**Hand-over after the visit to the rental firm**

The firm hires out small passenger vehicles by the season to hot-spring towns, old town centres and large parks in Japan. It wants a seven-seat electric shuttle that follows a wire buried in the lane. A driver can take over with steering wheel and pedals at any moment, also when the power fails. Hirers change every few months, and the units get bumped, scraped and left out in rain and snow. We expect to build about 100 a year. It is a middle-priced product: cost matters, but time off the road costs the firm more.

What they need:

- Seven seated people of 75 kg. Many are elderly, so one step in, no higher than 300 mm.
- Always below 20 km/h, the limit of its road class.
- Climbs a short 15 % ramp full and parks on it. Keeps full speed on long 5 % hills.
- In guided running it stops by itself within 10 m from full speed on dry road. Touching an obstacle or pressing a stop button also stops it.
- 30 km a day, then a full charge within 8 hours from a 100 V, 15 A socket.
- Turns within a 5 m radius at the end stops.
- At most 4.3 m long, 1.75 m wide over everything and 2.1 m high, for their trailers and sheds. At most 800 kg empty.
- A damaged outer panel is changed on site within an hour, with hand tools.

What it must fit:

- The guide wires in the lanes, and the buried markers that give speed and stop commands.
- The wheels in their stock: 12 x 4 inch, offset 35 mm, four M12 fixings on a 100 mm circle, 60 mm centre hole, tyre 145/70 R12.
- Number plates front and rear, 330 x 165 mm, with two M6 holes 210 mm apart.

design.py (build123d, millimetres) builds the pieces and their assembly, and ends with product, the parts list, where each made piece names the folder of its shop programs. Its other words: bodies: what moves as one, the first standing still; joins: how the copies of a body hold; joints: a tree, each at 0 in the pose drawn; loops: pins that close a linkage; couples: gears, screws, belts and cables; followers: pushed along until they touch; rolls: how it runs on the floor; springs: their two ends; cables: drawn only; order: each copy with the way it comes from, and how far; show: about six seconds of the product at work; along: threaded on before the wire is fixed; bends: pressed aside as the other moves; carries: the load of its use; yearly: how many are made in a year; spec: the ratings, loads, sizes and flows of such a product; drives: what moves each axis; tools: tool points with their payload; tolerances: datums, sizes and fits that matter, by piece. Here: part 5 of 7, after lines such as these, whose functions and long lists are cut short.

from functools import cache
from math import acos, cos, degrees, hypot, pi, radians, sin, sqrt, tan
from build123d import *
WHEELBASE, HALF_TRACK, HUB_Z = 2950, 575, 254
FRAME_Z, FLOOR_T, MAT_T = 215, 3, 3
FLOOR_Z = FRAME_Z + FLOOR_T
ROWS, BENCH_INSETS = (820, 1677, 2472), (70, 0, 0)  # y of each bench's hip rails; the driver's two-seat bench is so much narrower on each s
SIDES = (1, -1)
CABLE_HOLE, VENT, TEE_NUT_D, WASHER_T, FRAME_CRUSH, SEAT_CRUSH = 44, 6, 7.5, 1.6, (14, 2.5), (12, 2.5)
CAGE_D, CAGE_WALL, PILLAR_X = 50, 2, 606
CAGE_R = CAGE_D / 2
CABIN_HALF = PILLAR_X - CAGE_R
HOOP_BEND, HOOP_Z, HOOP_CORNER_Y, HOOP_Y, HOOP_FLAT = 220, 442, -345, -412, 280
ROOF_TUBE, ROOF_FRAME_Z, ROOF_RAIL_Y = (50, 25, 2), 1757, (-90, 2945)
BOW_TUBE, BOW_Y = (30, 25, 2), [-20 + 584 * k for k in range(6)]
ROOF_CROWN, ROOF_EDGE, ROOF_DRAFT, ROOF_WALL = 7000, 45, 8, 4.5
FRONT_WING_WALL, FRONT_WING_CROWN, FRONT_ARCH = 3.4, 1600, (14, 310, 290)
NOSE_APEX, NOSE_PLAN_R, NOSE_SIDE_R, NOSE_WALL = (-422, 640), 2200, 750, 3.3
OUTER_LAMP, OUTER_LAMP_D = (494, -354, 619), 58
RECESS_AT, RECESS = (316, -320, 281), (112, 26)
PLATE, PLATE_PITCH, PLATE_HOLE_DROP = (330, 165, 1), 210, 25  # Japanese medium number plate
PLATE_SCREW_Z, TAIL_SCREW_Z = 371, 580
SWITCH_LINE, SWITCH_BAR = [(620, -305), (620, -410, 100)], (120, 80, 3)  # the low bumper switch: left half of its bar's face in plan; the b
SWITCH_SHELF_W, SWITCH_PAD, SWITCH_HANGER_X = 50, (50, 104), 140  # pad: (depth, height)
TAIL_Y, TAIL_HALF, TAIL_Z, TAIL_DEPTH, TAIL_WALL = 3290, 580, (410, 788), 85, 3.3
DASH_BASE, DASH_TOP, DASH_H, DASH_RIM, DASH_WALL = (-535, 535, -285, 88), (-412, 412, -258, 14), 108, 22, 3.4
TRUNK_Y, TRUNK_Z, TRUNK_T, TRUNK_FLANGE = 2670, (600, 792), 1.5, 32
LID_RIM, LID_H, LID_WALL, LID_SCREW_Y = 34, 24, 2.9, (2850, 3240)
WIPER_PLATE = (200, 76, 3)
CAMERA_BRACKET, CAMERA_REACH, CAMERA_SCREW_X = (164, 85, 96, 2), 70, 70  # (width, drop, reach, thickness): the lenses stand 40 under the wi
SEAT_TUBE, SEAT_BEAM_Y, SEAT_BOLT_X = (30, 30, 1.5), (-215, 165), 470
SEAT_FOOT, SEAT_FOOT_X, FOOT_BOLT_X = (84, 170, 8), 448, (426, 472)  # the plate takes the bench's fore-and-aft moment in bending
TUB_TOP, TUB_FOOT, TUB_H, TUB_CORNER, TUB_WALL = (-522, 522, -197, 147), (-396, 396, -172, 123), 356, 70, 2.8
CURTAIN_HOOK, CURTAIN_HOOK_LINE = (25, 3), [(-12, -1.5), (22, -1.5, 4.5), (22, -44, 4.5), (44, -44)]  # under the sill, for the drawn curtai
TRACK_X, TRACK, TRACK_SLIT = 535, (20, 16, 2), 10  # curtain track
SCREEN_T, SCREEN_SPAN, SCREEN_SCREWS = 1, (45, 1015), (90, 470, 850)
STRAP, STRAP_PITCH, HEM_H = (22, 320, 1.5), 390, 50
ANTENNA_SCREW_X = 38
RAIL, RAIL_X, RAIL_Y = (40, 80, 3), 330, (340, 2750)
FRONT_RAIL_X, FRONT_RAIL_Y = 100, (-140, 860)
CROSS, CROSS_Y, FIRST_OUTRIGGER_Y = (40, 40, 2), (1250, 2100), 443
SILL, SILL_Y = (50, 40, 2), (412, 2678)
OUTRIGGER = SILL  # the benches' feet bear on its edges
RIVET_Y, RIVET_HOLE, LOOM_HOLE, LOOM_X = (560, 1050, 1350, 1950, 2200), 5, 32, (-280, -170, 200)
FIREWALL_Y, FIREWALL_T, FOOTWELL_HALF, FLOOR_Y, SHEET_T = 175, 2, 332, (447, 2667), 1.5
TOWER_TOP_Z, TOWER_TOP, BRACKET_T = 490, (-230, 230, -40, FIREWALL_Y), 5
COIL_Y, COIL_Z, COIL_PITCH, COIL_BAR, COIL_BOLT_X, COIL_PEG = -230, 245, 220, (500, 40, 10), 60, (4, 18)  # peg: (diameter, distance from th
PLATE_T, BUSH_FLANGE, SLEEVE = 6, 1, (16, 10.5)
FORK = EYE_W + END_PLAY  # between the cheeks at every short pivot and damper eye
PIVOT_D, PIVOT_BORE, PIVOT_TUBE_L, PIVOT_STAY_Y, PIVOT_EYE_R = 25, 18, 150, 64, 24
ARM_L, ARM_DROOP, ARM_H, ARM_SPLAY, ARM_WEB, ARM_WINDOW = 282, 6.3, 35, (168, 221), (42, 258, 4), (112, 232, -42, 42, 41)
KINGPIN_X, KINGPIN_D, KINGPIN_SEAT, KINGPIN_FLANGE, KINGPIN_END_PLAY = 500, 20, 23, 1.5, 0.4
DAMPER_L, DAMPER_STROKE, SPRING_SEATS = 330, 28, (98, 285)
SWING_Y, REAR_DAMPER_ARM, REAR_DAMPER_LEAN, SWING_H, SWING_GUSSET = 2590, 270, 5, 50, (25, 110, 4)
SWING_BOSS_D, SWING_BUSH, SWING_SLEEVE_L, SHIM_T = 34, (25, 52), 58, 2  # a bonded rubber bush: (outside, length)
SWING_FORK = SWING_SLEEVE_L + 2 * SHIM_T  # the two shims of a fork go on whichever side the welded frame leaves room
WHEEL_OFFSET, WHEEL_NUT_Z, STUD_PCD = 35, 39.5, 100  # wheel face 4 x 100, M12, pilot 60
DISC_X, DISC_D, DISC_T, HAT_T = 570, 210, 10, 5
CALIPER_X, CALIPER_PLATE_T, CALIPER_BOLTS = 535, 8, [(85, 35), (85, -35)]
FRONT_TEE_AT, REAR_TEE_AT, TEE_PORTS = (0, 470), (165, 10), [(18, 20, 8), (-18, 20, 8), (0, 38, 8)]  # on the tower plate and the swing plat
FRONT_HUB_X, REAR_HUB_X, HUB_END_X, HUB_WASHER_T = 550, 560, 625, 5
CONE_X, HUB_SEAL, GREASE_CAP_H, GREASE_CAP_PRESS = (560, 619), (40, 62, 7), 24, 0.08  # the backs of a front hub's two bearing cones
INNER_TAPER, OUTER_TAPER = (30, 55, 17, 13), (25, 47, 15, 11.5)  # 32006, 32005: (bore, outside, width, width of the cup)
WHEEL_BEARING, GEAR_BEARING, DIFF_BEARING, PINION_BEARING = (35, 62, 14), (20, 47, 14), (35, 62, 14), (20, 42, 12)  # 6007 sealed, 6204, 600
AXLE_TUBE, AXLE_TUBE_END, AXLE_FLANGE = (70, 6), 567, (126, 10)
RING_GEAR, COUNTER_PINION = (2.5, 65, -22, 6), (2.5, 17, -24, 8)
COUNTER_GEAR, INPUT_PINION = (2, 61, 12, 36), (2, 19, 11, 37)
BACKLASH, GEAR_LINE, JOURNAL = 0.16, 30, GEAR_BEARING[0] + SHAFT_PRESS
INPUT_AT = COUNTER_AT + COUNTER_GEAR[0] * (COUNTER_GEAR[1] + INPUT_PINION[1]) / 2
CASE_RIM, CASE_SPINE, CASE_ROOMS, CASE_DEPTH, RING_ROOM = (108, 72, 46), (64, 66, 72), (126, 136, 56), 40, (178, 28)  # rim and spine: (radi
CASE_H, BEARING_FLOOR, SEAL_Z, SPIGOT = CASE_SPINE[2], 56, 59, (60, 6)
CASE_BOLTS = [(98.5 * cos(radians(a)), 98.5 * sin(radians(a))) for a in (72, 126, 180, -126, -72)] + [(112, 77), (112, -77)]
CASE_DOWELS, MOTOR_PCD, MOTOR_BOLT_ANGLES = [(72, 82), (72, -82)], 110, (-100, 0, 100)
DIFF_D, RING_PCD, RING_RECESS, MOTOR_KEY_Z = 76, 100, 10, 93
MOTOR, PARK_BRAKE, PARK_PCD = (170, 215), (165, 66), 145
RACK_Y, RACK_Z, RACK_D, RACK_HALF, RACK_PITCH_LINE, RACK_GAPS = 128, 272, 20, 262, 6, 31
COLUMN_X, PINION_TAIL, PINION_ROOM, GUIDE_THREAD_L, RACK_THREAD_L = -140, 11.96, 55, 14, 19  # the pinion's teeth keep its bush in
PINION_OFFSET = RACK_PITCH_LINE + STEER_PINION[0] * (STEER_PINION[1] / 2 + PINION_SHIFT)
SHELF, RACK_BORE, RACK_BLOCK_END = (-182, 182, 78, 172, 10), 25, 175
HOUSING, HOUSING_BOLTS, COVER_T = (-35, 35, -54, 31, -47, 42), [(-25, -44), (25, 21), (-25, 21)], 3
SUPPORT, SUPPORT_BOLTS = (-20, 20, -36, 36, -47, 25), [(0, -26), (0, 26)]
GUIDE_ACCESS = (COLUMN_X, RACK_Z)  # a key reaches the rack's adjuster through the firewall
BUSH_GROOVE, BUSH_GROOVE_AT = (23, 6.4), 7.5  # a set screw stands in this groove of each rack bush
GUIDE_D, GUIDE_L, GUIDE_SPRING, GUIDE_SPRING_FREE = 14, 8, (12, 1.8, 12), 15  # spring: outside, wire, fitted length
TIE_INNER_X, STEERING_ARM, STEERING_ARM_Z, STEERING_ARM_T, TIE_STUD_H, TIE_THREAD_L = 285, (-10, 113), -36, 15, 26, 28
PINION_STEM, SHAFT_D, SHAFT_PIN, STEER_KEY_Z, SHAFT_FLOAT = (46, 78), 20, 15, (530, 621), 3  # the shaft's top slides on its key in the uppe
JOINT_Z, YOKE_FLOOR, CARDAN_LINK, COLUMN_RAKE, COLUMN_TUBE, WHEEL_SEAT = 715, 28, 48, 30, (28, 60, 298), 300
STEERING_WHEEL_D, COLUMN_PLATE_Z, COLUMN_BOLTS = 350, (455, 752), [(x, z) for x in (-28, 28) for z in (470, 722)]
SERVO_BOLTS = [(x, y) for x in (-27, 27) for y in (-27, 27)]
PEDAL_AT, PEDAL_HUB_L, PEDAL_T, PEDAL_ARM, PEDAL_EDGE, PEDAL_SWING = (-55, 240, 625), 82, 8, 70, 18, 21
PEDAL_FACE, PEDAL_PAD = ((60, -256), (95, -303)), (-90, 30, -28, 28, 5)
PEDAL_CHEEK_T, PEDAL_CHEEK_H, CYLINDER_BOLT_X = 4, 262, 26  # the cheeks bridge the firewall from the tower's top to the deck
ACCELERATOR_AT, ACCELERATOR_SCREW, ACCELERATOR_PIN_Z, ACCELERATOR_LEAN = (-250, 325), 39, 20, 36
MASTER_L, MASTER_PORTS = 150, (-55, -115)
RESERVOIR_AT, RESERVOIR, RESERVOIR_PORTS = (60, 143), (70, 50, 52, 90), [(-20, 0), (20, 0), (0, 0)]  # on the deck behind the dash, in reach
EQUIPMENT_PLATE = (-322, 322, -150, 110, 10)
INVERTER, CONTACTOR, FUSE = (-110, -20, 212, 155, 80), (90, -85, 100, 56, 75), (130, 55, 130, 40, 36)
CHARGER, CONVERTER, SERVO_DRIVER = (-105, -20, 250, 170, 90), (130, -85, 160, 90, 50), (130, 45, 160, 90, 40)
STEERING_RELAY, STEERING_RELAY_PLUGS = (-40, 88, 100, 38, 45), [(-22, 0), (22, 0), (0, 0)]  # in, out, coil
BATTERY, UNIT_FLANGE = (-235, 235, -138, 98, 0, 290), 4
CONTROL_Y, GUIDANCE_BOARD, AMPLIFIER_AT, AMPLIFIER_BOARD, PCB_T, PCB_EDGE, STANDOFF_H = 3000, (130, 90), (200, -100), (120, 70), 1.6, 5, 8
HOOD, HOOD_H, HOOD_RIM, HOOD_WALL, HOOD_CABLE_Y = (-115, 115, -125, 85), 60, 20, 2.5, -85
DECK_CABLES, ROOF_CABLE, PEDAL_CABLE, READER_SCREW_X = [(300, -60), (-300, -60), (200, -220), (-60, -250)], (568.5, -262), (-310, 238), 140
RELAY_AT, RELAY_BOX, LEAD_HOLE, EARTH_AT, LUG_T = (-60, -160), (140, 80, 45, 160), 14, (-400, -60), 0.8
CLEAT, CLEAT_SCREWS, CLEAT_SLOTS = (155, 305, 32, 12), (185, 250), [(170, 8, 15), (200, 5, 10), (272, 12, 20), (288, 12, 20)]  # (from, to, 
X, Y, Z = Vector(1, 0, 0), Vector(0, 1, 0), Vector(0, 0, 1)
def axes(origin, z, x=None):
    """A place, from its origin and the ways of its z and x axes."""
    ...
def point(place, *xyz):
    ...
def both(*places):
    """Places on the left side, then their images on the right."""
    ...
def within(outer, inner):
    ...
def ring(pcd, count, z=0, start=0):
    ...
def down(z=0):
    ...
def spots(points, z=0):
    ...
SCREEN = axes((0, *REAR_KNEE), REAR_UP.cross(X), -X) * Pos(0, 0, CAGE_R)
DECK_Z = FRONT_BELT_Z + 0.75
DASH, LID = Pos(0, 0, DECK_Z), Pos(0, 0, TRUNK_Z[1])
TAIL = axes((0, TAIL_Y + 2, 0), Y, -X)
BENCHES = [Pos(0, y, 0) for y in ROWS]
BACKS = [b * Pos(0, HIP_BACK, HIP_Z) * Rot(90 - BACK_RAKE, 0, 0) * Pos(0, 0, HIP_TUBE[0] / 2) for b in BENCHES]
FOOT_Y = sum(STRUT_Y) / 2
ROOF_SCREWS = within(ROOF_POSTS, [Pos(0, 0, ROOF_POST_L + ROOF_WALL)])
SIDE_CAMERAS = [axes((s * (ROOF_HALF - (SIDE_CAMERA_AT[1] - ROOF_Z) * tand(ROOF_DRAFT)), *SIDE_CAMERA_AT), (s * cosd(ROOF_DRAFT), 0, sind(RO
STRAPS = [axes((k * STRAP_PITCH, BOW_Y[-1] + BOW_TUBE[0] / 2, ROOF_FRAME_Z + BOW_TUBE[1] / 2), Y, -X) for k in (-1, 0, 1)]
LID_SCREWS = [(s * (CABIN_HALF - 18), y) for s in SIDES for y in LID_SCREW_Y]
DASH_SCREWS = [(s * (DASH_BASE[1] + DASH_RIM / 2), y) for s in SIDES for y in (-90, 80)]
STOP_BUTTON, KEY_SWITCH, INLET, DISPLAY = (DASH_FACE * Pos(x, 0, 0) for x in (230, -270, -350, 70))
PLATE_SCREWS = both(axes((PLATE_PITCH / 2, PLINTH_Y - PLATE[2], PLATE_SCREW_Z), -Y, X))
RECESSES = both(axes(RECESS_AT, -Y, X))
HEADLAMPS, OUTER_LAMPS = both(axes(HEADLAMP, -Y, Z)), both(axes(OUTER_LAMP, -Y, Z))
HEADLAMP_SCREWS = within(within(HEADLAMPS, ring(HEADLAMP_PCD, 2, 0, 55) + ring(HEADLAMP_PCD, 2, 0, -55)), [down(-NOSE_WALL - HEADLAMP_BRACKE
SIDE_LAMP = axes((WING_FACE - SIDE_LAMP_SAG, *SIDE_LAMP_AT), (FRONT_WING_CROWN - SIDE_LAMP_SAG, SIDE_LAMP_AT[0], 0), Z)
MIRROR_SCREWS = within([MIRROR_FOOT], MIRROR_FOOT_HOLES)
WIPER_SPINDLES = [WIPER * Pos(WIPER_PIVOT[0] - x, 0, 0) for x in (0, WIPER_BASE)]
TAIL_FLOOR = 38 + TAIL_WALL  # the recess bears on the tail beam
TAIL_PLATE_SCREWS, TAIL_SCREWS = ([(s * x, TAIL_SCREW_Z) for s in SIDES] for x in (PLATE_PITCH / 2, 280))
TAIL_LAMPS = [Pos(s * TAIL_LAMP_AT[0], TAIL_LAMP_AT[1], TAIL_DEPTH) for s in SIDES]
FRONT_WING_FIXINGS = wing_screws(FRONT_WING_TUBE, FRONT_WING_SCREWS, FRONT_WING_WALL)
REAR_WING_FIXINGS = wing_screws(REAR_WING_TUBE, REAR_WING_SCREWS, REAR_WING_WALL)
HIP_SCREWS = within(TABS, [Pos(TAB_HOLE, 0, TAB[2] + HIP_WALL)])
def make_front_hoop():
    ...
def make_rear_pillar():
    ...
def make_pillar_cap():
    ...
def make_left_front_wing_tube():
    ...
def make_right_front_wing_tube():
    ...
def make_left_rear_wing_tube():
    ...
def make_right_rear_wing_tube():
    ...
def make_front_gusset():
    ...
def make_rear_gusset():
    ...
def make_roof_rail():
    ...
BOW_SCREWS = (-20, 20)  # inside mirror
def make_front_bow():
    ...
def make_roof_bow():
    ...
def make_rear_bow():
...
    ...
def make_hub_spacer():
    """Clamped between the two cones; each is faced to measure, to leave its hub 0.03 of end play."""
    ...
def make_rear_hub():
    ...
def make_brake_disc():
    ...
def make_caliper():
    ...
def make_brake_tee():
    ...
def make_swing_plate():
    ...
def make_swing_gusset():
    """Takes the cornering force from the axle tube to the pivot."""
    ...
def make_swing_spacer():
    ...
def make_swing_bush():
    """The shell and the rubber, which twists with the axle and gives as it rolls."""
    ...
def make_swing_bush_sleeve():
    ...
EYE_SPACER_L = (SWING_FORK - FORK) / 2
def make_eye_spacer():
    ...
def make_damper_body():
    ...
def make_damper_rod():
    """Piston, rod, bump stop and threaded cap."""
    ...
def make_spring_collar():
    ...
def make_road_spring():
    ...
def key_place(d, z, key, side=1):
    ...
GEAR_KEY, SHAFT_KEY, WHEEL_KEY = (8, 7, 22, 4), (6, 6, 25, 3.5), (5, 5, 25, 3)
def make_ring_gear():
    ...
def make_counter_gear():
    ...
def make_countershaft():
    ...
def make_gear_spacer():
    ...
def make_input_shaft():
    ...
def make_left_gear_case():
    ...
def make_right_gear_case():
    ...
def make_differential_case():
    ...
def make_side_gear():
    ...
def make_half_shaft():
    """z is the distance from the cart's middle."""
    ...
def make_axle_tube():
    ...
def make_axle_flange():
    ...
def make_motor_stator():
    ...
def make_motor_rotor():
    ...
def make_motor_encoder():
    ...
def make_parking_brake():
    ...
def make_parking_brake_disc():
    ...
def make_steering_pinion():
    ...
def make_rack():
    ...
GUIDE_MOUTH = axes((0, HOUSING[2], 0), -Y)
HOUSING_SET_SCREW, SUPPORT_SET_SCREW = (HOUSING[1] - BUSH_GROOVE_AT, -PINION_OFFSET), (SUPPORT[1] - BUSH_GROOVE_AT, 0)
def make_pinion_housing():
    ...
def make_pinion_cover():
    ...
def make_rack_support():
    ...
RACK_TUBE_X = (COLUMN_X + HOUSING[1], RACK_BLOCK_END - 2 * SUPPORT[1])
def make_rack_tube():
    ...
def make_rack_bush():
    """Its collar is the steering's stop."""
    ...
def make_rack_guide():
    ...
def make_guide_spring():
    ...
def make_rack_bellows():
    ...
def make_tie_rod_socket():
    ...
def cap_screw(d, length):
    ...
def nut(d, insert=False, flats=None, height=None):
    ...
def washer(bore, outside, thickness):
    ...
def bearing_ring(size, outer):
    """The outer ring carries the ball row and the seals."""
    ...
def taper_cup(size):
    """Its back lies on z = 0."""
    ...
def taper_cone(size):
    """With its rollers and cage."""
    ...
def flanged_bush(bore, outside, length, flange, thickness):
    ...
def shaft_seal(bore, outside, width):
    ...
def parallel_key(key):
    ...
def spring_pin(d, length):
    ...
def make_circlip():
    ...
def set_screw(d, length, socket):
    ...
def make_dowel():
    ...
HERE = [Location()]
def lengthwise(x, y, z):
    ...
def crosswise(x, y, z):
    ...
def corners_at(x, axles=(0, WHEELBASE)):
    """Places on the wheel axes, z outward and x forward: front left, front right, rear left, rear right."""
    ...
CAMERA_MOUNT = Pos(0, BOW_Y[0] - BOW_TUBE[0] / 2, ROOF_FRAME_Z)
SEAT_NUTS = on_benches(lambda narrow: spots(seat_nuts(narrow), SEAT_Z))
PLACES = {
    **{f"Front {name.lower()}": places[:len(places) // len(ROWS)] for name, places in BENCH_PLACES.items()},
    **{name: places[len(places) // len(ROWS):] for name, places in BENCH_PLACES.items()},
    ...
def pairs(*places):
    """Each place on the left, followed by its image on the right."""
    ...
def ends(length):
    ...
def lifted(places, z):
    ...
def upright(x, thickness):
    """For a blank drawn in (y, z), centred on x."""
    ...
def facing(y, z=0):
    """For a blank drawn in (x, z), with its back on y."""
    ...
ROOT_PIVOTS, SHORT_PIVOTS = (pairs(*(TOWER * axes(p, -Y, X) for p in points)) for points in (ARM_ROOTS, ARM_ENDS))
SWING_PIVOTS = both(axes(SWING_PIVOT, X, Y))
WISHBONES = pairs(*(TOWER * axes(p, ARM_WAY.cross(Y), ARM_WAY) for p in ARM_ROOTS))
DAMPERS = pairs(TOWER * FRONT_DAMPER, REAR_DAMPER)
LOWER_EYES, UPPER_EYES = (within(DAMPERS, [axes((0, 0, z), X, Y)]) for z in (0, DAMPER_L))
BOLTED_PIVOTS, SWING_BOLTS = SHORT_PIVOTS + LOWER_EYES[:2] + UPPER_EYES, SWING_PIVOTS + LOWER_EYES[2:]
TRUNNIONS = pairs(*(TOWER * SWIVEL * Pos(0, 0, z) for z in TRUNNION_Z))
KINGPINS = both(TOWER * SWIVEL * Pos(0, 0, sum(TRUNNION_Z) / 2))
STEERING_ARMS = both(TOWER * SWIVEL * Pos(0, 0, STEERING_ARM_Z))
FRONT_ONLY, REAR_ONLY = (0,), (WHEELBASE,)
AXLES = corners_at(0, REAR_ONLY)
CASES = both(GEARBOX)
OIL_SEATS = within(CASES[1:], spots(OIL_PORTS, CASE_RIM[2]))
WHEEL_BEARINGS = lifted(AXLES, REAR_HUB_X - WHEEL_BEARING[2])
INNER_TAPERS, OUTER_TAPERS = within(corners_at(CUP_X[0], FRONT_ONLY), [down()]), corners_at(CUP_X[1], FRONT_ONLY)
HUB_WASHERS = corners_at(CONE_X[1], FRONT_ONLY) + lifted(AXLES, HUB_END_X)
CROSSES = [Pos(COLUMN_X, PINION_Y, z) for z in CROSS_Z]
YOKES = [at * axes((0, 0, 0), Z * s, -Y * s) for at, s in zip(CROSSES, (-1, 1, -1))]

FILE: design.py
GEAR_BEARINGS = lifted(pairs(COUNTER, INPUT), BEARING_FLOOR - GEAR_BEARING[2])
DIFF_BEARINGS = lifted(CASES, BEARING_FLOOR - DIFF_BEARING[2])
RACK_ENDS = both(crosswise(0, RACK_Y, RACK_Z))
GUIDE = HOUSING_AT * GUIDE_MOUTH
GUIDE_DEPTH = -HOUSING[2] - PINION_OFFSET - RACK_D / 2
COLUMN_MIDDLE, COLUMN_SHAFT = COLUMN * Pos(0, 0, sum(COLUMN_TUBE[1:]) / 2), COLUMN * Rot(0, 0, 90)
COLUMN_PLATE = Pos(COLUMN_X, 0, 0) * facing(FOOTWELL_Y + BRACKET_T)
PAD_EDGE = [point(PEDAL, *p, 0) for p in PEDAL_FACE]
PEDAL_PLATE = axes((PAD_EDGE[0] + PAD_EDGE[1]) / 2, X.cross(PAD_EDGE[1] - PAD_EDGE[0]), X)
ACCELERATOR = Pos(*ACCELERATOR_AT, FLOOR_Z)
TUB_FLOORS = lifted(BENCHES, FLOOR_Z + TUB_WALL)
CHARGER_BAY, POWER_BAY = lifted(TUB_FLOORS[::2], EQUIPMENT_PLATE[4])
COIL_BAR_AT = Pos(0, COIL_Y, COIL_Z - PLATE_T - COIL_BAR[2])
COIL_BAR_SCREWS = [COIL_BAR_AT * Pos(s * COIL_BOLT_X, 0, 0) * down() for s in SIDES]
COILS = [COIL_BAR_AT * Pos(k * COIL_PITCH, 0, 0) * down() for k in (-1, 0, 1)]
HORN = axes((BRACKET_X + BRACKET_T / 2, *HORN_AT), X)
READER = Pos(0, CROSS_Y[0], 0) * down(FRAME_Z - CROSS[1])
CAMERA = CAMERA_MOUNT * Pos(0, -CAMERA_REACH, 0) * down(-CAMERA_BRACKET[1])
BRAKE_SWITCH, RESERVOIR_FOOT = CYLINDERS[0] * down(-MASTER_L), Pos(*RESERVOIR_AT, DECK_Z)
ANTENNA = Pos(0, BOW_Y[0], ROOF_FRAME_Z + BOW_TUBE[1])
STANDOFFS = within([CONTROL], spots(board_holes(GUIDANCE_BOARD))) + within([AMPLIFIER], spots(board_holes(AMPLIFIER_BOARD)))
SIDE_STUDS, TAIL_STUDS = within(both(SIDE_LAMP), [down(-FRONT_WING_WALL)]), within(within([TAIL], TAIL_LAMPS), [down(-TAIL_WALL)])  # inside the panels
DISPLAY_STUD, CAMERA_STUDS = [DASH * DISPLAY * down(-DASH_WALL)], within(SIDE_CAMERAS, [down(-ROOF_WALL)])
TEES = [TOWER * axes((FRONT_TEE_AT[0], -FORK / 2 - PLATE_T, FRONT_TEE_AT[1]), -Y, -X), axes(SWING_PIVOT + (-SWING_FORK / 2 - PLATE_T, *REAR_TEE_AT), -X, -Y)]
CROSS_MEMBERS = (*CROSS_Y, *(row + FOOT_Y for row in ROWS[1:]))
CLEATS = [axes((0, y + s * CLEAT[3] / 2, FRAME_Z - CROSS[1]), -Y * s, X * s) for y in CROSS_MEMBERS for s in SIDES][:-1]  # the motor's leads take the last place
CHEEKS, SWING_CHEEKS = ([s * (fork + PLATE_T) / 2 for s in SIDES] for fork in (FORK, SWING_FORK))

PLACES |= {
    "Main rail": [lengthwise(s * RAIL_X, RAIL_Y[0], RAIL_Z) for s in SIDES],
    "Front rail": [lengthwise(s * FRONT_RAIL_X, FRONT_RAIL_Y[0], RAIL_Z) for s in SIDES],
    "Front cross member": [crosswise(x, RAIL_Y[0] + RAIL[0] / 2, RAIL_Z) for x in (STUB_X, -CROSS_HALF)],
    "Main cross member": [crosswise(-CROSS_HALF, MAIN_CROSS_Y, RAIL_Z)],
    "Cross member": [crosswise(-CROSS_HALF, y, FRAME_Z - CROSS[1] / 2) for y in CROSS_MEMBERS],
    "Outrigger": pairs(*(crosswise(OUTRIGGER_X, y, FRAME_Z - OUTRIGGER[1] / 2) for y in (FIRST_OUTRIGGER_Y, *CROSS_Y, *(row + FOOT_Y for row in ROWS)))),
    "Sill": [lengthwise(s * PILLAR_X, SILL_Y[0], FRAME_Z - SILL[1] / 2) for s in SIDES],
    "Rear post": [Pos(s * RAIL_X, RAIL_Y[1] - RAIL[1] / 2, FRAME_Z) for s in SIDES],
    "Rear rail": [axes((s * RAIL_X, TRUNK_Y, TRUNK_Z[0] - RAIL[0] / 2), Y, Z) for s in SIDES],
    "Tail beam": [crosswise(-RAIL_X - RAIL[1] / 2 - 10, TAIL_Y + CROSS[0] / 2, TAIL_SCREW_Z)],
    "Frame crush tube": spots(FOOT_BOLTS + SILL_BOLTS, FRAME_Z), "Seat crush tube": SEAT_NUTS,
    "Pivot boss": SWING_PIVOTS, "Pivot tube": ROOT_PIVOTS, "Pivot stay": [TOWER * Rot(0, 0, turn) * facing(s * PIVOT_STAY_Y + PLATE_T / 2) for s in SIDES for turn in (0, 180)],
    "Damper lug": [Pos(0, REAR_DAMPER_TOP.Y, REAR_DAMPER_TOP.Z) * upright(s * (RAIL_X + x), PLATE_T) for x in CHEEKS for s in SIDES],
    "Front tower plate": [TOWER * facing(-FORK / 2)], "Rear tower plate": [TOWER * facing(FORK / 2 + PLATE_T)],
    "Tower top": [Pos(0, 0, TOWER_TOP_Z)], "Rack shelf": [Pos(0, 0, FRAME_Z)],
    "Nose bracket": [upright(s * BRACKET_X, BRACKET_T) for s in SIDES],
    "Bumper stay": [facing(STAY_Y, RECESS_AT[2])], "Plate carrier": [facing(CARRIER_Y, PLATE_SCREW_Z)],
    "Coil carrier": [Pos(0, COIL_Y, COIL_Z - PLATE_T)], "Wiper plate": [WIPER_PLATE_AT],
    "Switch hanger": [upright(s * SWITCH_HANGER_X, PLATE_T) for s in SIDES],
    "Switch shelf": [Pos(0, 0, SWITCH_BAR[0])], "Switch bar": [Pos(0, 0, SWITCH_BAR[0])], "Padded switch": [Pos(0, 0, SWITCH_BAR[0])],
    "Lamp carrier": [facing(OUTER_LAMP[1] + NOSE_WALL + 3), axes((0, OUTER_LAMP[1] + NOSE_WALL, 0), Y, -X)],
    "Firewall": [facing(FOOTWELL_Y)], "Footwell floor": [Pos(0, 0, FRAME_Z)],
    "Wheel house": [Pos(s * (CABIN_HALF + FOOTWELL_HALF) / 2, 0, 0) for s in SIDES],
    "Wheel house side": [upright(s * (FOOTWELL_HALF - SHEET_T / 2), SHEET_T) for s in SIDES],
    "Deck": [Pos(0, 0, DECK_Z - SHEET_T)],
    "Rear bulkhead": [facing(TRUNK_Y)], "Trunk wall": [facing(TAIL_Y + TRUNK_T)], "Trunk tray": HERE,
    "Floor": [Pos(0, 0, FRAME_Z)], "Floor mat": [Pos(0, 0, FLOOR_Z)], "Footwell mat": [Pos(0, 0, FLOOR_Z)],

    "Wishbone leg": [at * Rot(turn, 0, 0) for turn in (0, 180) for at in WISHBONES],
    "Wishbone web": lifted(WISHBONES, -ARM_H / 2 - ARM_WEB[2]),
    "Short sleeve": SHORT_PIVOTS, "Long sleeve": [at * Pos(0, 0, s * LONG_FORK / 4) for s in SIDES for at in ROOT_PIVOTS], "Pedal sleeve": [PEDAL],
    "Pivot bush": within(SHORT_PIVOTS, ends(RAIL[0])) + within(ROOT_PIVOTS, ends(PIVOT_TUBE_L)) + within([PEDAL], ends(PEDAL_HUB_L)),
    "Trunnion": TRUNNIONS, "Kingpin": KINGPINS, "Knuckle": both(TOWER * Pos(KINGPIN_X, 0, HUB_Z)),
    "Kingpin cotter": within(TRUNNIONS, [Rot(90, 0, 0)]),
    "Swivel bush": within(KINGPINS, ends(KNUCKLE_L)) + within([COLUMN_MIDDLE], ends(COLUMN_TUBE[2] - COLUMN_TUBE[1])),
    "Stub axle": both(axes((0, 0, HUB_Z), X, TOWER_UP)),
    "Steering arm": [STEERING_ARMS[0], STEERING_ARMS[1] * down(STEERING_ARM_T)],
    "Front caliper plate": corners_at(CALIPER_X - CALIPER_PLATE_T, FRONT_ONLY), "Rear caliper plate": corners_at(CALIPER_X - CALIPER_PLATE_T, REAR_ONLY),
    "Front hub": corners_at(FRONT_HUB_X, FRONT_ONLY), "Hub spacer": corners_at(sum(CUP_X) / 2, FRONT_ONLY), "Rear hub": lifted(AXLES, REAR_HUB_X),
    "Wheel bearing inner": WHEEL_BEARINGS, "Wheel bearing outer": WHEEL_BEARINGS,
    "Inner hub bearing cone": INNER_TAPERS, "Inner hub bearing cup": INNER_TAPERS, "Outer hub bearing cone": OUTER_TAPERS, "Outer hub bearing cup": OUTER_TAPERS,
    "Hub seal": within(corners_at(FRONT_HUB_X, FRONT_ONLY), [down(HUB_SEAL[2])]), "Grease cap": corners_at(HUB_END_X, FRONT_ONLY),
    "Brake disc": corners_at(DISC_X), "Caliper": corners_at(CALIPER_X), "Brake tee": TEES, "Tee screw": lifted(TEES, PLATE_T),
    "Swing plate": [Pos(0, SWING_Y, RAIL_Z) * upright(s * (RAIL_X + x), PLATE_T) for x in SWING_CHEEKS for s in SIDES],
    "Swing gusset": [axes((s * (RAIL_X + SWING_FORK / 2 + PLATE_T), SWING_Y, RAIL_Z), SWING_SPAN.cross(X * s), SWING_SPAN) * Pos(0, 0, -SWING_GUSSET[2] / 2) for s in SIDES],
    "Swing spacer": [crosswise(s * RAIL_X - SWING_FORK / 2, RAIL_Y[1] + 45, RAIL_Z) for s in SIDES],
    "Swing bush": SWING_PIVOTS, "Swing bush sleeve": SWING_PIVOTS, "Swing shim": within(SWING_PIVOTS, ends(SWING_SLEEVE_L)), "Eye spacer": within(LOWER_EYES[2:], ends(SWING_FORK - EYE_SPACER_L)),
    "Damper body": DAMPERS, "Damper rod": DAMPERS, "Road spring": lifted(DAMPERS, SPRING_SEATS[0]), "Spring collar": lifted(DAMPERS, SPRING_SEATS[1]),

    "Left gear case": CASES[:1], "Right gear case": CASES[1:],
    "Ring gear": [GEARBOX], "Differential case": [GEARBOX], "Side gear": AXLES,
    "Countershaft": [COUNTER], "Counter gear": [COUNTER], "Gear spacer": [COUNTER * Pos(0, 0, (COUNTER_GEAR[3] + BEARING_FLOOR - GEAR_BEARING[2]) / 2)], "Input shaft": [INPUT],
    "Gear bearing inner": GEAR_BEARINGS, "Gear bearing outer": GEAR_BEARINGS,
    "Differential bearing inner": DIFF_BEARINGS, "Differential bearing outer": DIFF_BEARINGS,
    "Axle seal": lifted(CASES, SEAL_Z), "Input seal": [INPUT * Pos(0, 0, SEAL_Z)],
    "Half shaft": AXLES, "Axle tube": AXLES, "Axle flange": lifted(CASES, CASE_H), "Circlip": lifted(AXLES, REAR_HUB_X),
    "Motor stator": [MOTOR_FACE], "Motor rotor": [MOTOR_FACE],
    "Motor encoder": [MOTOR_FACE * Rot(0, 0, 90 - GEAR_LINE) * axes((MOTOR[0] / 2, 0, MOTOR[1] - 20), X, Z)],
    "Parking brake": [MOTOR_TAIL], "Parking brake disc": [MOTOR_TAIL],
    "Gear key": [COUNTER * key_place(25, sum(COUNTER_GEAR[2:]) / 2, GEAR_KEY, s) for s in SIDES],
    "Shaft key": [INPUT * key_place(20, MOTOR_KEY_Z, SHAFT_KEY), *(PINION * key_place(SHAFT_D, z - RACK_Z, SHAFT_KEY) for z in STEER_KEY_Z)],
    "Wheel key": [COLUMN_SHAFT * key_place(16, WHEEL_SEAT + 15, WHEEL_KEY)],
    "Dowel": within([GEARBOX], spots(CASE_DOWELS, -10)) + within(CASES, spots(FLANGE_DOWELS, CASE_H - 11)),

    "Steering pinion": [PINION * Rot(0, 0, 90)], "Rack": [RACK_ENDS[0] * Rot(0, 0, 180)],
    "Pinion housing": [HOUSING_AT], "Pinion cover": [HOUSING_AT * Pos(0, 0, HOUSING[5])], "Rack support": [RACK_SUPPORT],
    "Pinion bearing inner": [PINION * Pos(0, 0, HOUSING[5] - PINION_BEARING[2])], "Pinion bearing outer": [PINION * Pos(0, 0, HOUSING[5] - PINION_BEARING[2])],
    "Pinion bush": [PINION * Pos(0, 0, HOUSING[5] - PINION_ROOM)],
    "Rack tube": lifted(RACK_ENDS[:1], sum(RACK_TUBE_X) / 2), "Rack bush": lifted(RACK_ENDS, RACK_BLOCK_END), "Rack bellows": lifted(RACK_ENDS, RACK_BLOCK_END),
    "Bush screw": lifted([RACK_SUPPORT * Pos(*SUPPORT_SET_SCREW), HOUSING_AT * Pos(*HOUSING_SET_SCREW)], BUSH_GROOVE[0] / 2 + 12),
    "Rack guide": lifted([GUIDE], -GUIDE_DEPTH), "Guide spring": lifted([GUIDE], GUIDE_L - GUIDE_DEPTH), "Guide screw": lifted([GUIDE], GUIDE_L + GUIDE_SPRING[2] + 10 - GUIDE_DEPTH),
    "Tie rod socket": lifted(RACK_ENDS, RACK_HALF), "Tie rod": both(axes(TIE_INNER, Z, (TIE_SPAN.X, TIE_SPAN.Y, 0))), "Tie rod stud": both(TIE_STUD),
    "Steering shaft": lifted(CROSSES[1:2], YOKE_FLOOR), "Steering servo": [SERVO], "Steering servo hub": [SERVO],
    "Cardan yoke": [*YOKES, COLUMN_SHAFT], "Cardan link": CROSSES[::2], "Cardan cross": [*CROSSES[:3], COLUMN],
    "Shaft pin": within([*YOKES[:2], COLUMN_SHAFT], [axes((0, 0, YOKE_FLOOR + SHAFT_PIN), X, Y)]),
    "Column shaft": [COLUMN_SHAFT], "Column tube": [COLUMN_MIDDLE],
    "Column cheek": [upright(COLUMN_X + s * (COLUMN_TUBE[0] + BRACKET_T) / 2, BRACKET_T) for s in SIDES],
    "Column plate": [COLUMN_PLATE], "Column bolt": within(within([COLUMN_PLATE], spots(COLUMN_BOLTS)), [down()]), "Column lock nut": within([COLUMN_PLATE], spots(COLUMN_BOLTS, BRACKET_T + FIREWALL_T)),
    "Steering wheel": [COLUMN * Pos(0, 0, WHEEL_SEAT)],

    "Pedal cheek": [axes((PEDAL_AT[0], FOOTWELL_Y, PEDAL_AT[2]), Y, X * s) for s in SIDES],
    "Brake pedal": lifted([PEDAL], -PEDAL_T / 2), "Pedal hub": [PEDAL], "Pedal plate": [PEDAL_PLATE], "Pedal rubber": lifted([PEDAL_PLATE], PEDAL_PAD[4]),
    "Master cylinder": CYLINDERS[:1], "Master piston": CYLINDERS[:1], "Master spring": lifted(CYLINDERS[:1], -135),
    "Push rod": CYLINDERS[:1], "Clevis pin": [CLEVIS], "Clevis clip": [CLEVIS * Pos(0, 0, CLEVIS_GROOVE_Z) * Rot(0, 0, 180)],
    "Brake actuator": CYLINDERS[1:], "Brake actuator rod": CYLINDERS[1:],
    "Brake switch": [BRAKE_SWITCH], "Brake reservoir": [RESERVOIR_FOOT], "Reservoir cap": lifted([RESERVOIR_FOOT], RESERVOIR[2]), "Reservoir screw": spots(RESERVOIR_SCREWS, DECK_Z + 4),
    "Accelerator base": [ACCELERATOR], "Accelerator treadle": [ACCELERATOR * Pos(0, 0, ACCELERATOR_PIN_Z) * Rot(ACCELERATOR_LEAN, 0, 0)],

    "Charger plate": TUB_FLOORS[:1], "Battery": TUB_FLOORS[1:2], "Power plate": TUB_FLOORS[2:],
    "Inverter": [POWER_BAY * Pos(*INVERTER[:2])], "Contactor": [POWER_BAY * Pos(*CONTACTOR[:2])], "Main fuse": [POWER_BAY * Pos(*FUSE[:2])],
    "Charger": [CHARGER_BAY * Pos(*CHARGER[:2])], "Converter": [CHARGER_BAY * Pos(*CONVERTER[:2])], "Servo driver": [CHARGER_BAY * Pos(*SERVO_DRIVER[:2])],
    "Steering relay": [CHARGER_BAY * Pos(*STEERING_RELAY[:2])],
    "Grommet": spots(TUB_CABLES, FRAME_Z), "Deck grommet": spots(DECK_CABLES, DECK_Z - SHEET_T) + [CONTROL * Pos(0, HOOD_CABLE_Y, 0)],
    "Lead grommet": [facing(FOOTWELL_Y) * Pos(*PEDAL_CABLE), Pos(*ROOF_CABLE, DECK_Z - FIREWALL_T)],
    "Blind grommet": [facing(FIREWALL_Y) * Pos(*GUIDE_ACCESS) * down()],
    "Loom sleeve": [axes((x, y, RAIL_Z - 15), Y) for x, y in [(x, FRONT_RAIL_Y[1]) for x in LOOM_X] + [(s * (CROSS_HALF + STUB_X) / 2, RAIL_Y[0]) for s in SIDES]],
    "Cable cleat": CLEATS, "Cleat screw": within(CLEATS, CLEAT_FIXINGS), "Earth lug": [EARTH], "Earth screw": lifted([EARTH], LUG_T), "Earth nut": [EARTH * down(-SHEET_T)],
    "Guidance board": lifted([CONTROL], STANDOFF_H), "Amplifier board": lifted([AMPLIFIER], STANDOFF_H), "Control hood": lifted([CONTROL], TRUNK_T),
    "Coil bar": [COIL_BAR_AT], "Guide coil": COILS, "Horn": [HORN], "Marker reader": [READER], "Stereo camera": [CAMERA], "Antenna": [ANTENNA],
    "Bumper switch": [axes((0, HOOP_Y - CAGE_R, HOOP_Z), -Y, X)], "Hoop sleeve": [axes((0, HOOP_Y + CAGE_R, HOOP_Z), Y)], "Side camera": SIDE_CAMERAS,
    "Stop button": [DASH * STOP_BUTTON], "Stop button head": [DASH * STOP_BUTTON], "Stop button contacts": [DASH * STOP_BUTTON],
    "Key switch": [DASH * KEY_SWITCH], "Display": [DASH * DISPLAY], "Mains inlet": [DASH * INLET], "Relay box": spots([RELAY_AT], DECK_Z), "Relay screw": spots(RELAY_SCREWS, DECK_Z + 4),

    "Pivot bolt": lifted(BOLTED_PIVOTS, FORK / 2 + PLATE_T), "Root bolt": lifted(ROOT_PIVOTS, LONG_FORK / 2 + PLATE_T), "Pedal bolt": lifted([PEDAL], PEDAL_FORK / 2 + PEDAL_CHEEK_T),
    "Pivot nut": within(BOLTED_PIVOTS, [down(-FORK / 2 - PLATE_T)]) + within(ROOT_PIVOTS, [down(-LONG_FORK / 2 - PLATE_T)])
    + within(both(TIE_STUD), [down(-TIE_STUD_H - STEERING_ARM_T)]) + [PEDAL * down(-PEDAL_FORK / 2 - PEDAL_CHEEK_T)],
    "Swing bolt": lifted(SWING_BOLTS, SWING_FORK / 2 + PLATE_T), "Swing nut": within(SWING_BOLTS, [down(-SWING_FORK / 2 - PLATE_T)]),
    "Hub washer": HUB_WASHERS, "Hub nut": lifted(HUB_WASHERS, HUB_WASHER_T),
    "Wheel stud": within(within(corners_at(HUB_END_X - 30), ring(STUD_PCD, 4)), [down()]),
    "Wheel nut": within(corners_at(HALF_TRACK + WHEEL_NUT_Z), ring(STUD_PCD, 4)),
    "Caliper bolt": within(within(corners_at(CALIPER_X - CALIPER_PLATE_T), spots(CALIPER_BOLTS)), [down()]),
    "Ring gear bolt": within([GEARBOX], ring(RING_PCD, 6, RING_GEAR[3] - RING_RECESS, 30)),
    "Case bolt": within(CASES[1:], spots(CASE_BOLTS, CASE_RIM[2])),
    "Motor bolt": within(CASES[1:], spots(moved(MOTOR_BOLTS, INPUT_AT, 0), CASE_H)),

    "Flange bolt": within(CASES, spots(FLANGE_BOLTS, CASE_H + AXLE_FLANGE[1])),
    "Sealing ring": OIL_SEATS, "Oil plug": lifted(OIL_SEATS[:2], 1), "Breather": lifted(OIL_SEATS[2:], 1),
    "Brake bolt": within([MOTOR_TAIL], ring(PARK_PCD, 3, PARK_BRAKE[1])),
    "Housing bolt": within([HOUSING_AT], spots(HOUSING_BOLTS, HOUSING[5] + COVER_T)), "Support bolt": within([RACK_SUPPORT], spots(SUPPORT_BOLTS, SUPPORT[5])),
    "Servo screw": within(within([SERVO], spots(SERVO_BOLTS, -PLATE_T)), [down()]),
    "Coil bar screw": lifted(COIL_BAR_SCREWS, WASHER_T), "Panel washer": COIL_BAR_SCREWS + RECESSES, "Roof washer": ROOF_SCREWS,
    "Column washer": [COLUMN * Pos(0, 0, WHEEL_SEAT + 30)], "Column nut": [COLUMN * Pos(0, 0, WHEEL_SEAT + 32.5)],
    "Cylinder bolt": within(CYLINDERS, spots(CYLINDER_BOLTS, FIREWALL_T + PEDAL_CHEEK_T)),
    "Foot bolt": spots(FOOT_BOLTS, FLOOR_Z + SEAT_FOOT[2]), "Sill bolt": spots(SILL_BOLTS, FLOOR_Z + 3), "Tub bolt": spots(TUB_FIXINGS, FLOOR_Z + TUB_WALL + EQUIPMENT_PLATE[4]),
    "Floor nut": within(spots(FOOT_BOLTS, FRAME_Z - OUTRIGGER[1]) + spots(SILL_BOLTS, FRAME_Z - SILL[1] - CURTAIN_HOOK[1]) + spots(TUB_FIXINGS, FRAME_Z), [down()]),
    "Floor rivet": spots(RIVETS, FLOOR_Z), "Accelerator screw": spots(ACCELERATOR_SCREWS, FLOOR_Z + 5), "Accelerator nut": within(spots(ACCELERATOR_SCREWS, FRAME_Z), [down()]),
    "Unit screw": within([CHARGER_BAY], spots(unit_holes(CHARGER, CONVERTER, SERVO_DRIVER, STEERING_RELAY), UNIT_FLANGE)) + within([POWER_BAY], spots(unit_holes(INVERTER, CONTACTOR, FUSE), UNIT_FLANGE)),
    "Seat screw": within(SEAT_NUTS, [down(-SEAT_TUBE[1])]),
    "Back screw": within(within(BACKS, spots(BACK_NUTS)), [down()]),
    "Roof screw": lifted(ROOF_SCREWS, WASHER_T), "Bumper screw": PLATE_SCREWS + lifted(RECESSES, WASHER_T),
    "Wing screw": both(*FRONT_WING_FIXINGS, *REAR_WING_FIXINGS), "Hip washer": both(*HIP_SCREWS), "Hip screw": lifted(both(*HIP_SCREWS), 1),
    "Cover screw": within([DASH], spots(DASH_SCREWS, DASH_WALL)) + within([CONTROL], spots(HOOD_SCREWS, TRUNK_T + HOOD_WALL)) + within([LID], spots(LID_SCREWS, LID_WALL))
    + within([TAIL], spots(TAIL_SCREWS, TAIL_FLOOR) + spots(TAIL_PLATE_SCREWS, TAIL_FLOOR + PLATE[2])),
    "Track screw": [Pos(s * TRACK_X, y, 0) * down(ROOF_FRAME_Z - TRACK[2]) for s in SIDES for y in BOW_Y] + lifted(STRAPS, STRAP[2]),
    "Fitting screw": both(*MIRROR_SCREWS) + [Pos(x, BOW_Y[0], 0) * down(ROOF_FRAME_Z - 4) for x in BOW_SCREWS]
    + [at * Pos(s * x, 0, 4) for at, x in ((READER, READER_SCREW_X), (ANTENNA, ANTENNA_SCREW_X), (CAMERA, CAMERA_SCREW_X)) for s in SIDES],
    "Screen screw": within([SCREEN], [Pos(s * PILLAR_X, v, SCREEN_T) for s in SIDES for v in SCREEN_SCREWS]), "Headlamp screw": HEADLAMP_SCREWS,
    "Stud washer": SIDE_STUDS + TAIL_STUDS + DISPLAY_STUD + CAMERA_STUDS,
    "Stud nut": within(OUTER_LAMPS, [down(-NOSE_WALL - 3)]) + lifted(SIDE_STUDS + TAIL_STUDS, WASHER_T) + within(COILS, [down(-COIL_BAR[2])]) + [HORN * down(-BRACKET_T)]
    + lifted(DISPLAY_STUD, WASHER_T) + [WIPER_SPINDLES[1] * down(-NOSE_WALL - WIPER_PLATE[2])] + lifted(CAMERA_STUDS, WASHER_T),
    "Wiper nut": [WIPER_SPINDLES[0]],
    "Switch nut": [DASH * at * down(-DASH_WALL) for at in (STOP_BUTTON, KEY_SWITCH, INLET)],
    "Standoff": STANDOFFS, "Board screw": lifted(STANDOFFS, STANDOFF_H + PCB_T),
}


def placed(name, piece):
    return [at * piece for at in PLACES[name]]


if __name__ == "__main__":
    assembly = Compound(children=[
        *placed("Front hoop", make_front_hoop()),  # Front hoop
        *placed("Rear pillar", make_rear_pillar()),  # Rear pillar
        *placed("Pillar cap", make_pillar_cap()),  # Pillar cap
        *placed("Left front wing tube", make_left_front_wing_tube()),  # Left front wing tube
        *placed("Right front wing tube", make_right_front_wing_tube()),  # Right front wing tube
        *placed("Left rear wing tube", make_left_rear_wing_tube()),  # Left rear wing tube
        *placed("Right rear wing tube", make_right_rear_wing_tube()),  # Right rear wing tube
        *placed("Front gusset", make_front_gusset()),  # Front gusset
        *placed("Rear gusset", make_rear_gusset()),  # Rear gusset
        *placed("Roof rail", make_roof_rail()),  # Roof rail
        *placed("Front bow", make_front_bow()),  # Front bow
        *placed("Roof bow", make_roof_bow()),  # Roof bow
        *placed("Rear bow", make_rear_bow()),  # Rear bow
        *placed("Roof post", make_roof_post()),  # Roof post
        *placed("Roof seat", make_roof_seat()),  # Roof seat
        *placed("Roof stringer", make_roof_stringer()),  # Roof stringer
        *placed("Stringer post", make_stringer_post()),  # Stringer post
        *placed("Camera bracket", make_camera_bracket()),  # Camera bracket
        *placed("Panel tab", make_panel_tab()),  # Panel tab
        *placed("Roof", make_roof()),  # Roof
        *placed("Left front wing", make_left_front_wing()),  # Left front wing
        *placed("Right front wing", make_right_front_wing()),  # Right front wing
        *placed("Left rear wing", make_left_rear_wing()),  # Left rear wing
        *placed("Right rear wing", make_right_rear_wing()),  # Right rear wing
        *placed("Left hip panel", make_left_hip_panel()),  # Left hip panel
        *placed("Right hip panel", make_right_hip_panel()),  # Right hip panel
        *placed("Nose panel", make_nose_panel()),  # Nose panel
        *placed("Bumper", make_bumper()),  # Bumper
        *placed("Bumper pad", make_bumper_pad()),  # Bumper pad
        *placed("Tail panel", make_tail_panel()),  # Tail panel
        *placed("Dash", make_dash()),  # Dash
        *placed("Trunk lid", make_trunk_lid()),  # Trunk lid
        *placed("Front pedestal", make_front_pedestal()),  # Front pedestal
        *placed("Pedestal", make_pedestal()),  # Pedestal
        *placed("Number plate", make_number_plate()),  # Number plate
        *placed("Sill trim", make_sill_trim()),  # Sill trim
        *placed("Curtain hook", make_curtain_hook()),  # Curtain hook
        *placed("Windshield frame", make_windshield_frame()),  # Windshield frame
        *placed("Glazing bead", make_glazing_bead()),  # Glazing bead
        *placed("Windshield", make_windshield()),  # Windshield
        *placed("Rear screen", make_rear_screen()),  # Rear screen
        *placed("Screen hem", make_screen_hem()),  # Screen hem
        *placed("Screen strap", make_screen_strap()),  # Screen strap
        *placed("Curtain track", make_curtain_track()),  # Curtain track
        *placed("Curtain head", make_curtain_head()),  # Curtain head
        *placed("Curtain", make_curtain()),  # Curtain
        *placed("Curtain tie", make_curtain_tie()),  # Curtain tie
        *placed("Mirror stalk", make_mirror_stalk()),  # Mirror stalk
        *placed("Mirror head", make_mirror_head()),  # Mirror head
        *placed("Mirror glass", make_mirror_glass()),  # Mirror glass
        *placed("Inside mirror stalk", make_inside_mirror_stalk()),  # Inside mirror stalk
        *placed("Inside mirror", make_inside_mirror()),  # Inside mirror
        *placed("Inside mirror glass", make_inside_mirror_glass()),  # Inside mirror glass
        *placed("Headlamp", make_headlamp()),  # Headlamp
        *placed("Headlamp reflector", make_headlamp_reflector()),  # Headlamp reflector
        *placed("Headlamp lens", make_headlamp_lens()),  # Headlamp lens
        *placed("Outer lamp", make_outer_lamp()),  # Outer lamp
        *placed("Side lamp", make_side_lamp()),  # Side lamp
        *placed("Tail lamp", make_tail_lamp()),  # Tail lamp
        *placed("Wiper motor", make_wiper_motor()),  # Wiper motor
        *placed("Wiper idler", make_wiper_idler()),  # Wiper idler
        *placed("Wiper spindle", make_wiper_spindle()),  # Wiper spindle
        *placed("Wiper cap", make_wiper_cap()),  # Wiper cap
        *placed("Wiper rubber", make_wiper_rubber()),  # Wiper rubber
        *placed("Wiper arm", make_wiper_arm()),  # Wiper arm
        *placed("Wiper link", make_wiper_link()),  # Wiper link
        *placed("Wiper blade", make_wiper_blade()),  # Wiper blade
        *placed("Front hip rail", make_front_hip_rail()),  # Front hip rail
        *placed("Hip rail", make_hip_rail()),  # Hip rail
        *placed("Front seat strut", make_front_seat_strut()),  # Front seat strut
        *placed("Seat strut", make_seat_strut()),  # Seat strut
        *placed("Seat foot", make_seat_foot()),  # Seat foot
        *placed("Seat block", make_seat_block()),  # Seat block
        *placed("Rail socket", make_rail_socket()),  # Rail socket
        *placed("Rail strap", make_rail_strap()),  # Rail strap
        *placed("Tube plug", make_tube_plug()),  # Tube plug
        *placed("Seat side", make_seat_side()),  # Seat side
        *placed("Front seat beam", make_front_seat_beam()),  # Front seat beam
        *placed("Seat beam", make_seat_beam()),  # Seat beam
        *placed("Back stay", make_back_stay()),  # Back stay
        *placed("Front seat board", make_front_seat_board()),  # Front seat board
        *placed("Seat board", make_seat_board()),  # Seat board
        *placed("Front back board", make_front_back_board()),  # Front back board
        *placed("Back board", make_back_board()),  # Back board
        *placed("Front seat cushion", make_front_seat_cushion()),  # Front seat cushion
        *placed("Seat cushion", make_seat_cushion()),  # Seat cushion
        *placed("Front seat cover", make_front_seat_cover()),  # Front seat cover
        *placed("Seat cover", make_seat_cover()),  # Seat cover
        *placed("Front back cushion", make_front_back_cushion()),  # Front back cushion
        *placed("Back cushion", make_back_cushion()),  # Back cushion
        *placed("Front back cover", make_front_back_cover()),  # Front back cover
        *placed("Back cover", make_back_cover()),  # Back cover
        *placed("Tee nut", make_tee_nut()),  # Tee nut
        *placed("Tyre", make_tyre()),  # Tyre
        *placed("Wheel", make_wheel()),  # Wheel
        *placed("Hub cap", make_hub_cap()),  # Hub cap
        *placed("Main rail", make_main_rail()),  # Main rail
        *placed("Front rail", make_front_rail()),  # Front rail
        *placed("Front cross member", make_front_cross_member()),  # Front cross member
        *placed("Main cross member", make_main_cross_member()),  # Main cross member
        *placed("Cross member", make_cross_member()),  # Cross member
        *placed("Outrigger", make_outrigger()),  # Outrigger
        *placed("Sill", make_sill()),  # Sill
        *placed("Rear post", make_rear_post()),  # Rear post
        *placed("Rear rail", make_rear_rail()),  # Rear rail
        *placed("Tail beam", make_tail_beam()),  # Tail beam
        *placed("Frame crush tube", make_frame_crush_tube()),  # Frame crush tube
        *placed("Seat crush tube", make_seat_crush_tube()),  # Seat crush tube
        *placed("Pivot boss", make_pivot_boss()),  # Pivot boss
        *placed("Pivot tube", make_pivot_tube()),  # Pivot tube
        *placed("Damper lug", make_damper_lug()),  # Damper lug
        *placed("Pivot stay", make_pivot_stay()),  # Pivot stay
        *placed("Front tower plate", make_front_tower_plate()),  # Front tower plate
        *placed("Rear tower plate", make_rear_tower_plate()),  # Rear tower plate
        *placed("Tower top", make_tower_top()),  # Tower top
        *placed("Rack shelf", make_rack_shelf()),  # Rack shelf
        *placed("Nose bracket", make_nose_bracket()),  # Nose bracket
        *placed("Bumper stay", make_bumper_stay()),  # Bumper stay
        *placed("Plate carrier", make_plate_carrier()),  # Plate carrier
        *placed("Coil carrier", make_coil_carrier()),  # Coil carrier
        *placed("Switch hanger", make_switch_hanger()),  # Switch hanger
        *placed("Switch shelf", make_switch_shelf()),  # Switch shelf
        *placed("Switch bar", make_switch_bar()),  # Switch bar
        *placed("Padded switch", make_padded_switch()),  # Padded switch
        *placed("Wiper plate", make_wiper_plate()),  # Wiper plate
        *placed("Lamp carrier", make_lamp_carrier()),  # Lamp carrier
        *placed("Headlamp bracket", make_headlamp_bracket()),  # Headlamp bracket
        *placed("Firewall", make_firewall()),  # Firewall
        *placed("Footwell floor", make_footwell_floor()),  # Footwell floor
        *placed("Wheel house", make_wheel_house()),  # Wheel house
        *placed("Wheel house side", make_wheel_house_side()),  # Wheel house side
        *placed("Deck", make_deck()),  # Deck
        *placed("Rear bulkhead", make_rear_bulkhead()),  # Rear bulkhead
        *placed("Trunk wall", make_trunk_wall()),  # Trunk wall
        *placed("Trunk tray", make_trunk_tray()),  # Trunk tray
        *placed("Floor", make_floor()),  # Floor
        *placed("Floor mat", make_floor_mat()),  # Floor mat
        *placed("Footwell mat", make_footwell_mat()),  # Footwell mat
        *placed("Wishbone leg", make_wishbone_leg()),  # Wishbone leg
        *placed("Wishbone web", make_wishbone_web()),  # Wishbone web
        *placed("Short sleeve", make_short_sleeve()),  # Short sleeve
        *placed("Long sleeve", make_long_sleeve()),  # Long sleeve
        *placed("Pedal sleeve", make_pedal_sleeve()),  # Pedal sleeve
        *placed("Pivot bush", flanged_bush(16, 18, 17, 24, 1)),  # Pivot bush
        *placed("Trunnion", make_trunnion()),  # Trunnion
        *placed("Kingpin", make_kingpin()),  # Kingpin
        *placed("Knuckle", make_knuckle()),  # Knuckle
        *placed("Kingpin cotter", spring_pin(8, 40)),  # Kingpin cotter
        *placed("Swivel bush", flanged_bush(20, 23, 21.5, 30, 1.5)),  # Swivel bush
        *placed("Stub axle", make_stub_axle()),  # Stub axle
        *placed("Steering arm", make_steering_arm()),  # Steering arm
        *placed("Front caliper plate", make_front_caliper_plate()),  # Front caliper plate
        *placed("Rear caliper plate", make_rear_caliper_plate()),  # Rear caliper plate
        *placed("Front hub", make_front_hub()),  # Front hub
        *placed("Hub spacer", make_hub_spacer()),  # Hub spacer
        *placed("Rear hub", make_rear_hub()),  # Rear hub
        *placed("Wheel bearing inner", bearing_ring(WHEEL_BEARING, False)),  # Wheel bearing inner
        *placed("Wheel bearing outer", bearing_ring(WHEEL_BEARING, True)),  # Wheel bearing outer
        *placed("Inner hub bearing cone", taper_cone(INNER_TAPER)),  # Inner hub bearing cone
        *placed("Inner hub bearing cup", taper_cup(INNER_TAPER)),  # Inner hub bearing cup
        *placed("Outer hub bearing cone", taper_cone(OUTER_TAPER)),  # Outer hub bearing cone
        *placed("Outer hub bearing cup", taper_cup(OUTER_TAPER)),  # Outer hub bearing cup
        *placed("Hub seal", shaft_seal(*HUB_SEAL)),  # Hub seal
        *placed("Grease cap", make_grease_cap()),  # Grease cap
        *placed("Brake disc", make_brake_disc()),  # Brake disc
        *placed("Caliper", make_caliper()),  # Caliper
        *placed("Brake tee", make_brake_tee()),  # Brake tee
        *placed("Tee screw", cap_screw(6, 12)),  # Tee screw
        *placed("Swing plate", make_swing_plate()),  # Swing plate
        *placed("Swing gusset", make_swing_gusset()),  # Swing gusset
        *placed("Swing spacer", make_swing_spacer()),  # Swing spacer
        *placed("Swing bush", make_swing_bush()),  # Swing bush
        *placed("Swing bush sleeve", make_swing_bush_sleeve()),  # Swing bush sleeve
        *placed("Swing shim", washer(10.5, 20, SHIM_T)),  # Swing shim
        *placed("Eye spacer", make_eye_spacer()),  # Eye spacer
        *placed("Swing bolt", cap_screw(10, 90)),  # Swing bolt
        *placed("Swing nut", nut(10, True)),  # Swing nut
        *placed("Damper body", make_damper_body()),  # Damper body
        *placed("Damper rod", make_damper_rod()),  # Damper rod
        *placed("Road spring", make_road_spring()),  # Road spring
        *placed("Spring collar", make_spring_collar()),  # Spring collar
        *placed("Left gear case", make_left_gear_case()),  # Left gear case
        *placed("Right gear case", make_right_gear_case()),  # Right gear case
        *placed("Ring gear", make_ring_gear()),  # Ring gear
        *placed("Differential case", make_differential_case()),  # Differential case
        *placed("Side gear", make_side_gear()),  # Side gear
        *placed("Countershaft", make_countershaft()),  # Countershaft
        *placed("Counter gear", make_counter_gear()),  # Counter gear
        *placed("Gear spacer", make_gear_spacer()),  # Gear spacer
        *placed("Input shaft", make_input_shaft()),  # Input shaft
        *placed("Gear bearing inner", bearing_ring(GEAR_BEARING, False)),  # Gear bearing inner
        *placed("Gear bearing outer", bearing_ring(GEAR_BEARING, True)),  # Gear bearing outer
        *placed("Differential bearing inner", bearing_ring(DIFF_BEARING, False)),  # Differential bearing inner
        *placed("Differential bearing outer", bearing_ring(DIFF_BEARING, True)),  # Differential bearing outer
        *placed("Axle seal", shaft_seal(25, 40, 7)),  # Axle seal
        *placed("Input seal", shaft_seal(20, 35, 7)),  # Input seal
        *placed("Half shaft", make_half_shaft()),  # Half shaft
        *placed("Axle tube", make_axle_tube()),  # Axle tube
        *placed("Axle flange", make_axle_flange()),  # Axle flange
        *placed("Circlip", make_circlip()),  # Circlip
        *placed("Motor stator", make_motor_stator()),  # Motor stator
        *placed("Motor rotor", make_motor_rotor()),  # Motor rotor
        *placed("Motor encoder", make_motor_encoder()),  # Motor encoder
        *placed("Parking brake", make_parking_brake()),  # Parking brake
        *placed("Parking brake disc", make_parking_brake_disc()),  # Parking brake disc
        *placed("Gear key", parallel_key(GEAR_KEY)),  # Gear key
        *placed("Shaft key", parallel_key(SHAFT_KEY)),  # Shaft key
        *placed("Wheel key", parallel_key(WHEEL_KEY)),  # Wheel key
        *placed("Dowel", make_dowel()),  # Dowel
        *placed("Steering pinion", make_steering_pinion()),  # Steering pinion
        *placed("Rack", make_rack()),  # Rack
        *placed("Pinion housing", make_pinion_housing()),  # Pinion housing
        *placed("Pinion cover", make_pinion_cover()),  # Pinion cover
        *placed("Rack support", make_rack_support()),  # Rack support
        *placed("Pinion bearing inner", bearing_ring(PINION_BEARING, False)),  # Pinion bearing inner
        *placed("Pinion bearing outer", bearing_ring(PINION_BEARING, True)),  # Pinion bearing outer
        *placed("Pinion bush", flanged_bush(12, 14, 12, 20, 1)),  # Pinion bush
        *placed("Rack tube", make_rack_tube()),  # Rack tube
        *placed("Rack bush", make_rack_bush()),  # Rack bush
        *placed("Rack bellows", make_rack_bellows()),  # Rack bellows
        *placed("Bush screw", set_screw(6, 12, 4.7)),  # Bush screw
        *placed("Rack guide", make_rack_guide()),  # Rack guide
        *placed("Guide spring", make_guide_spring()),  # Guide spring
        *placed("Guide screw", set_screw(16, 10, 3.9)),  # Guide screw
        *placed("Tie rod socket", make_tie_rod_socket()),  # Tie rod socket
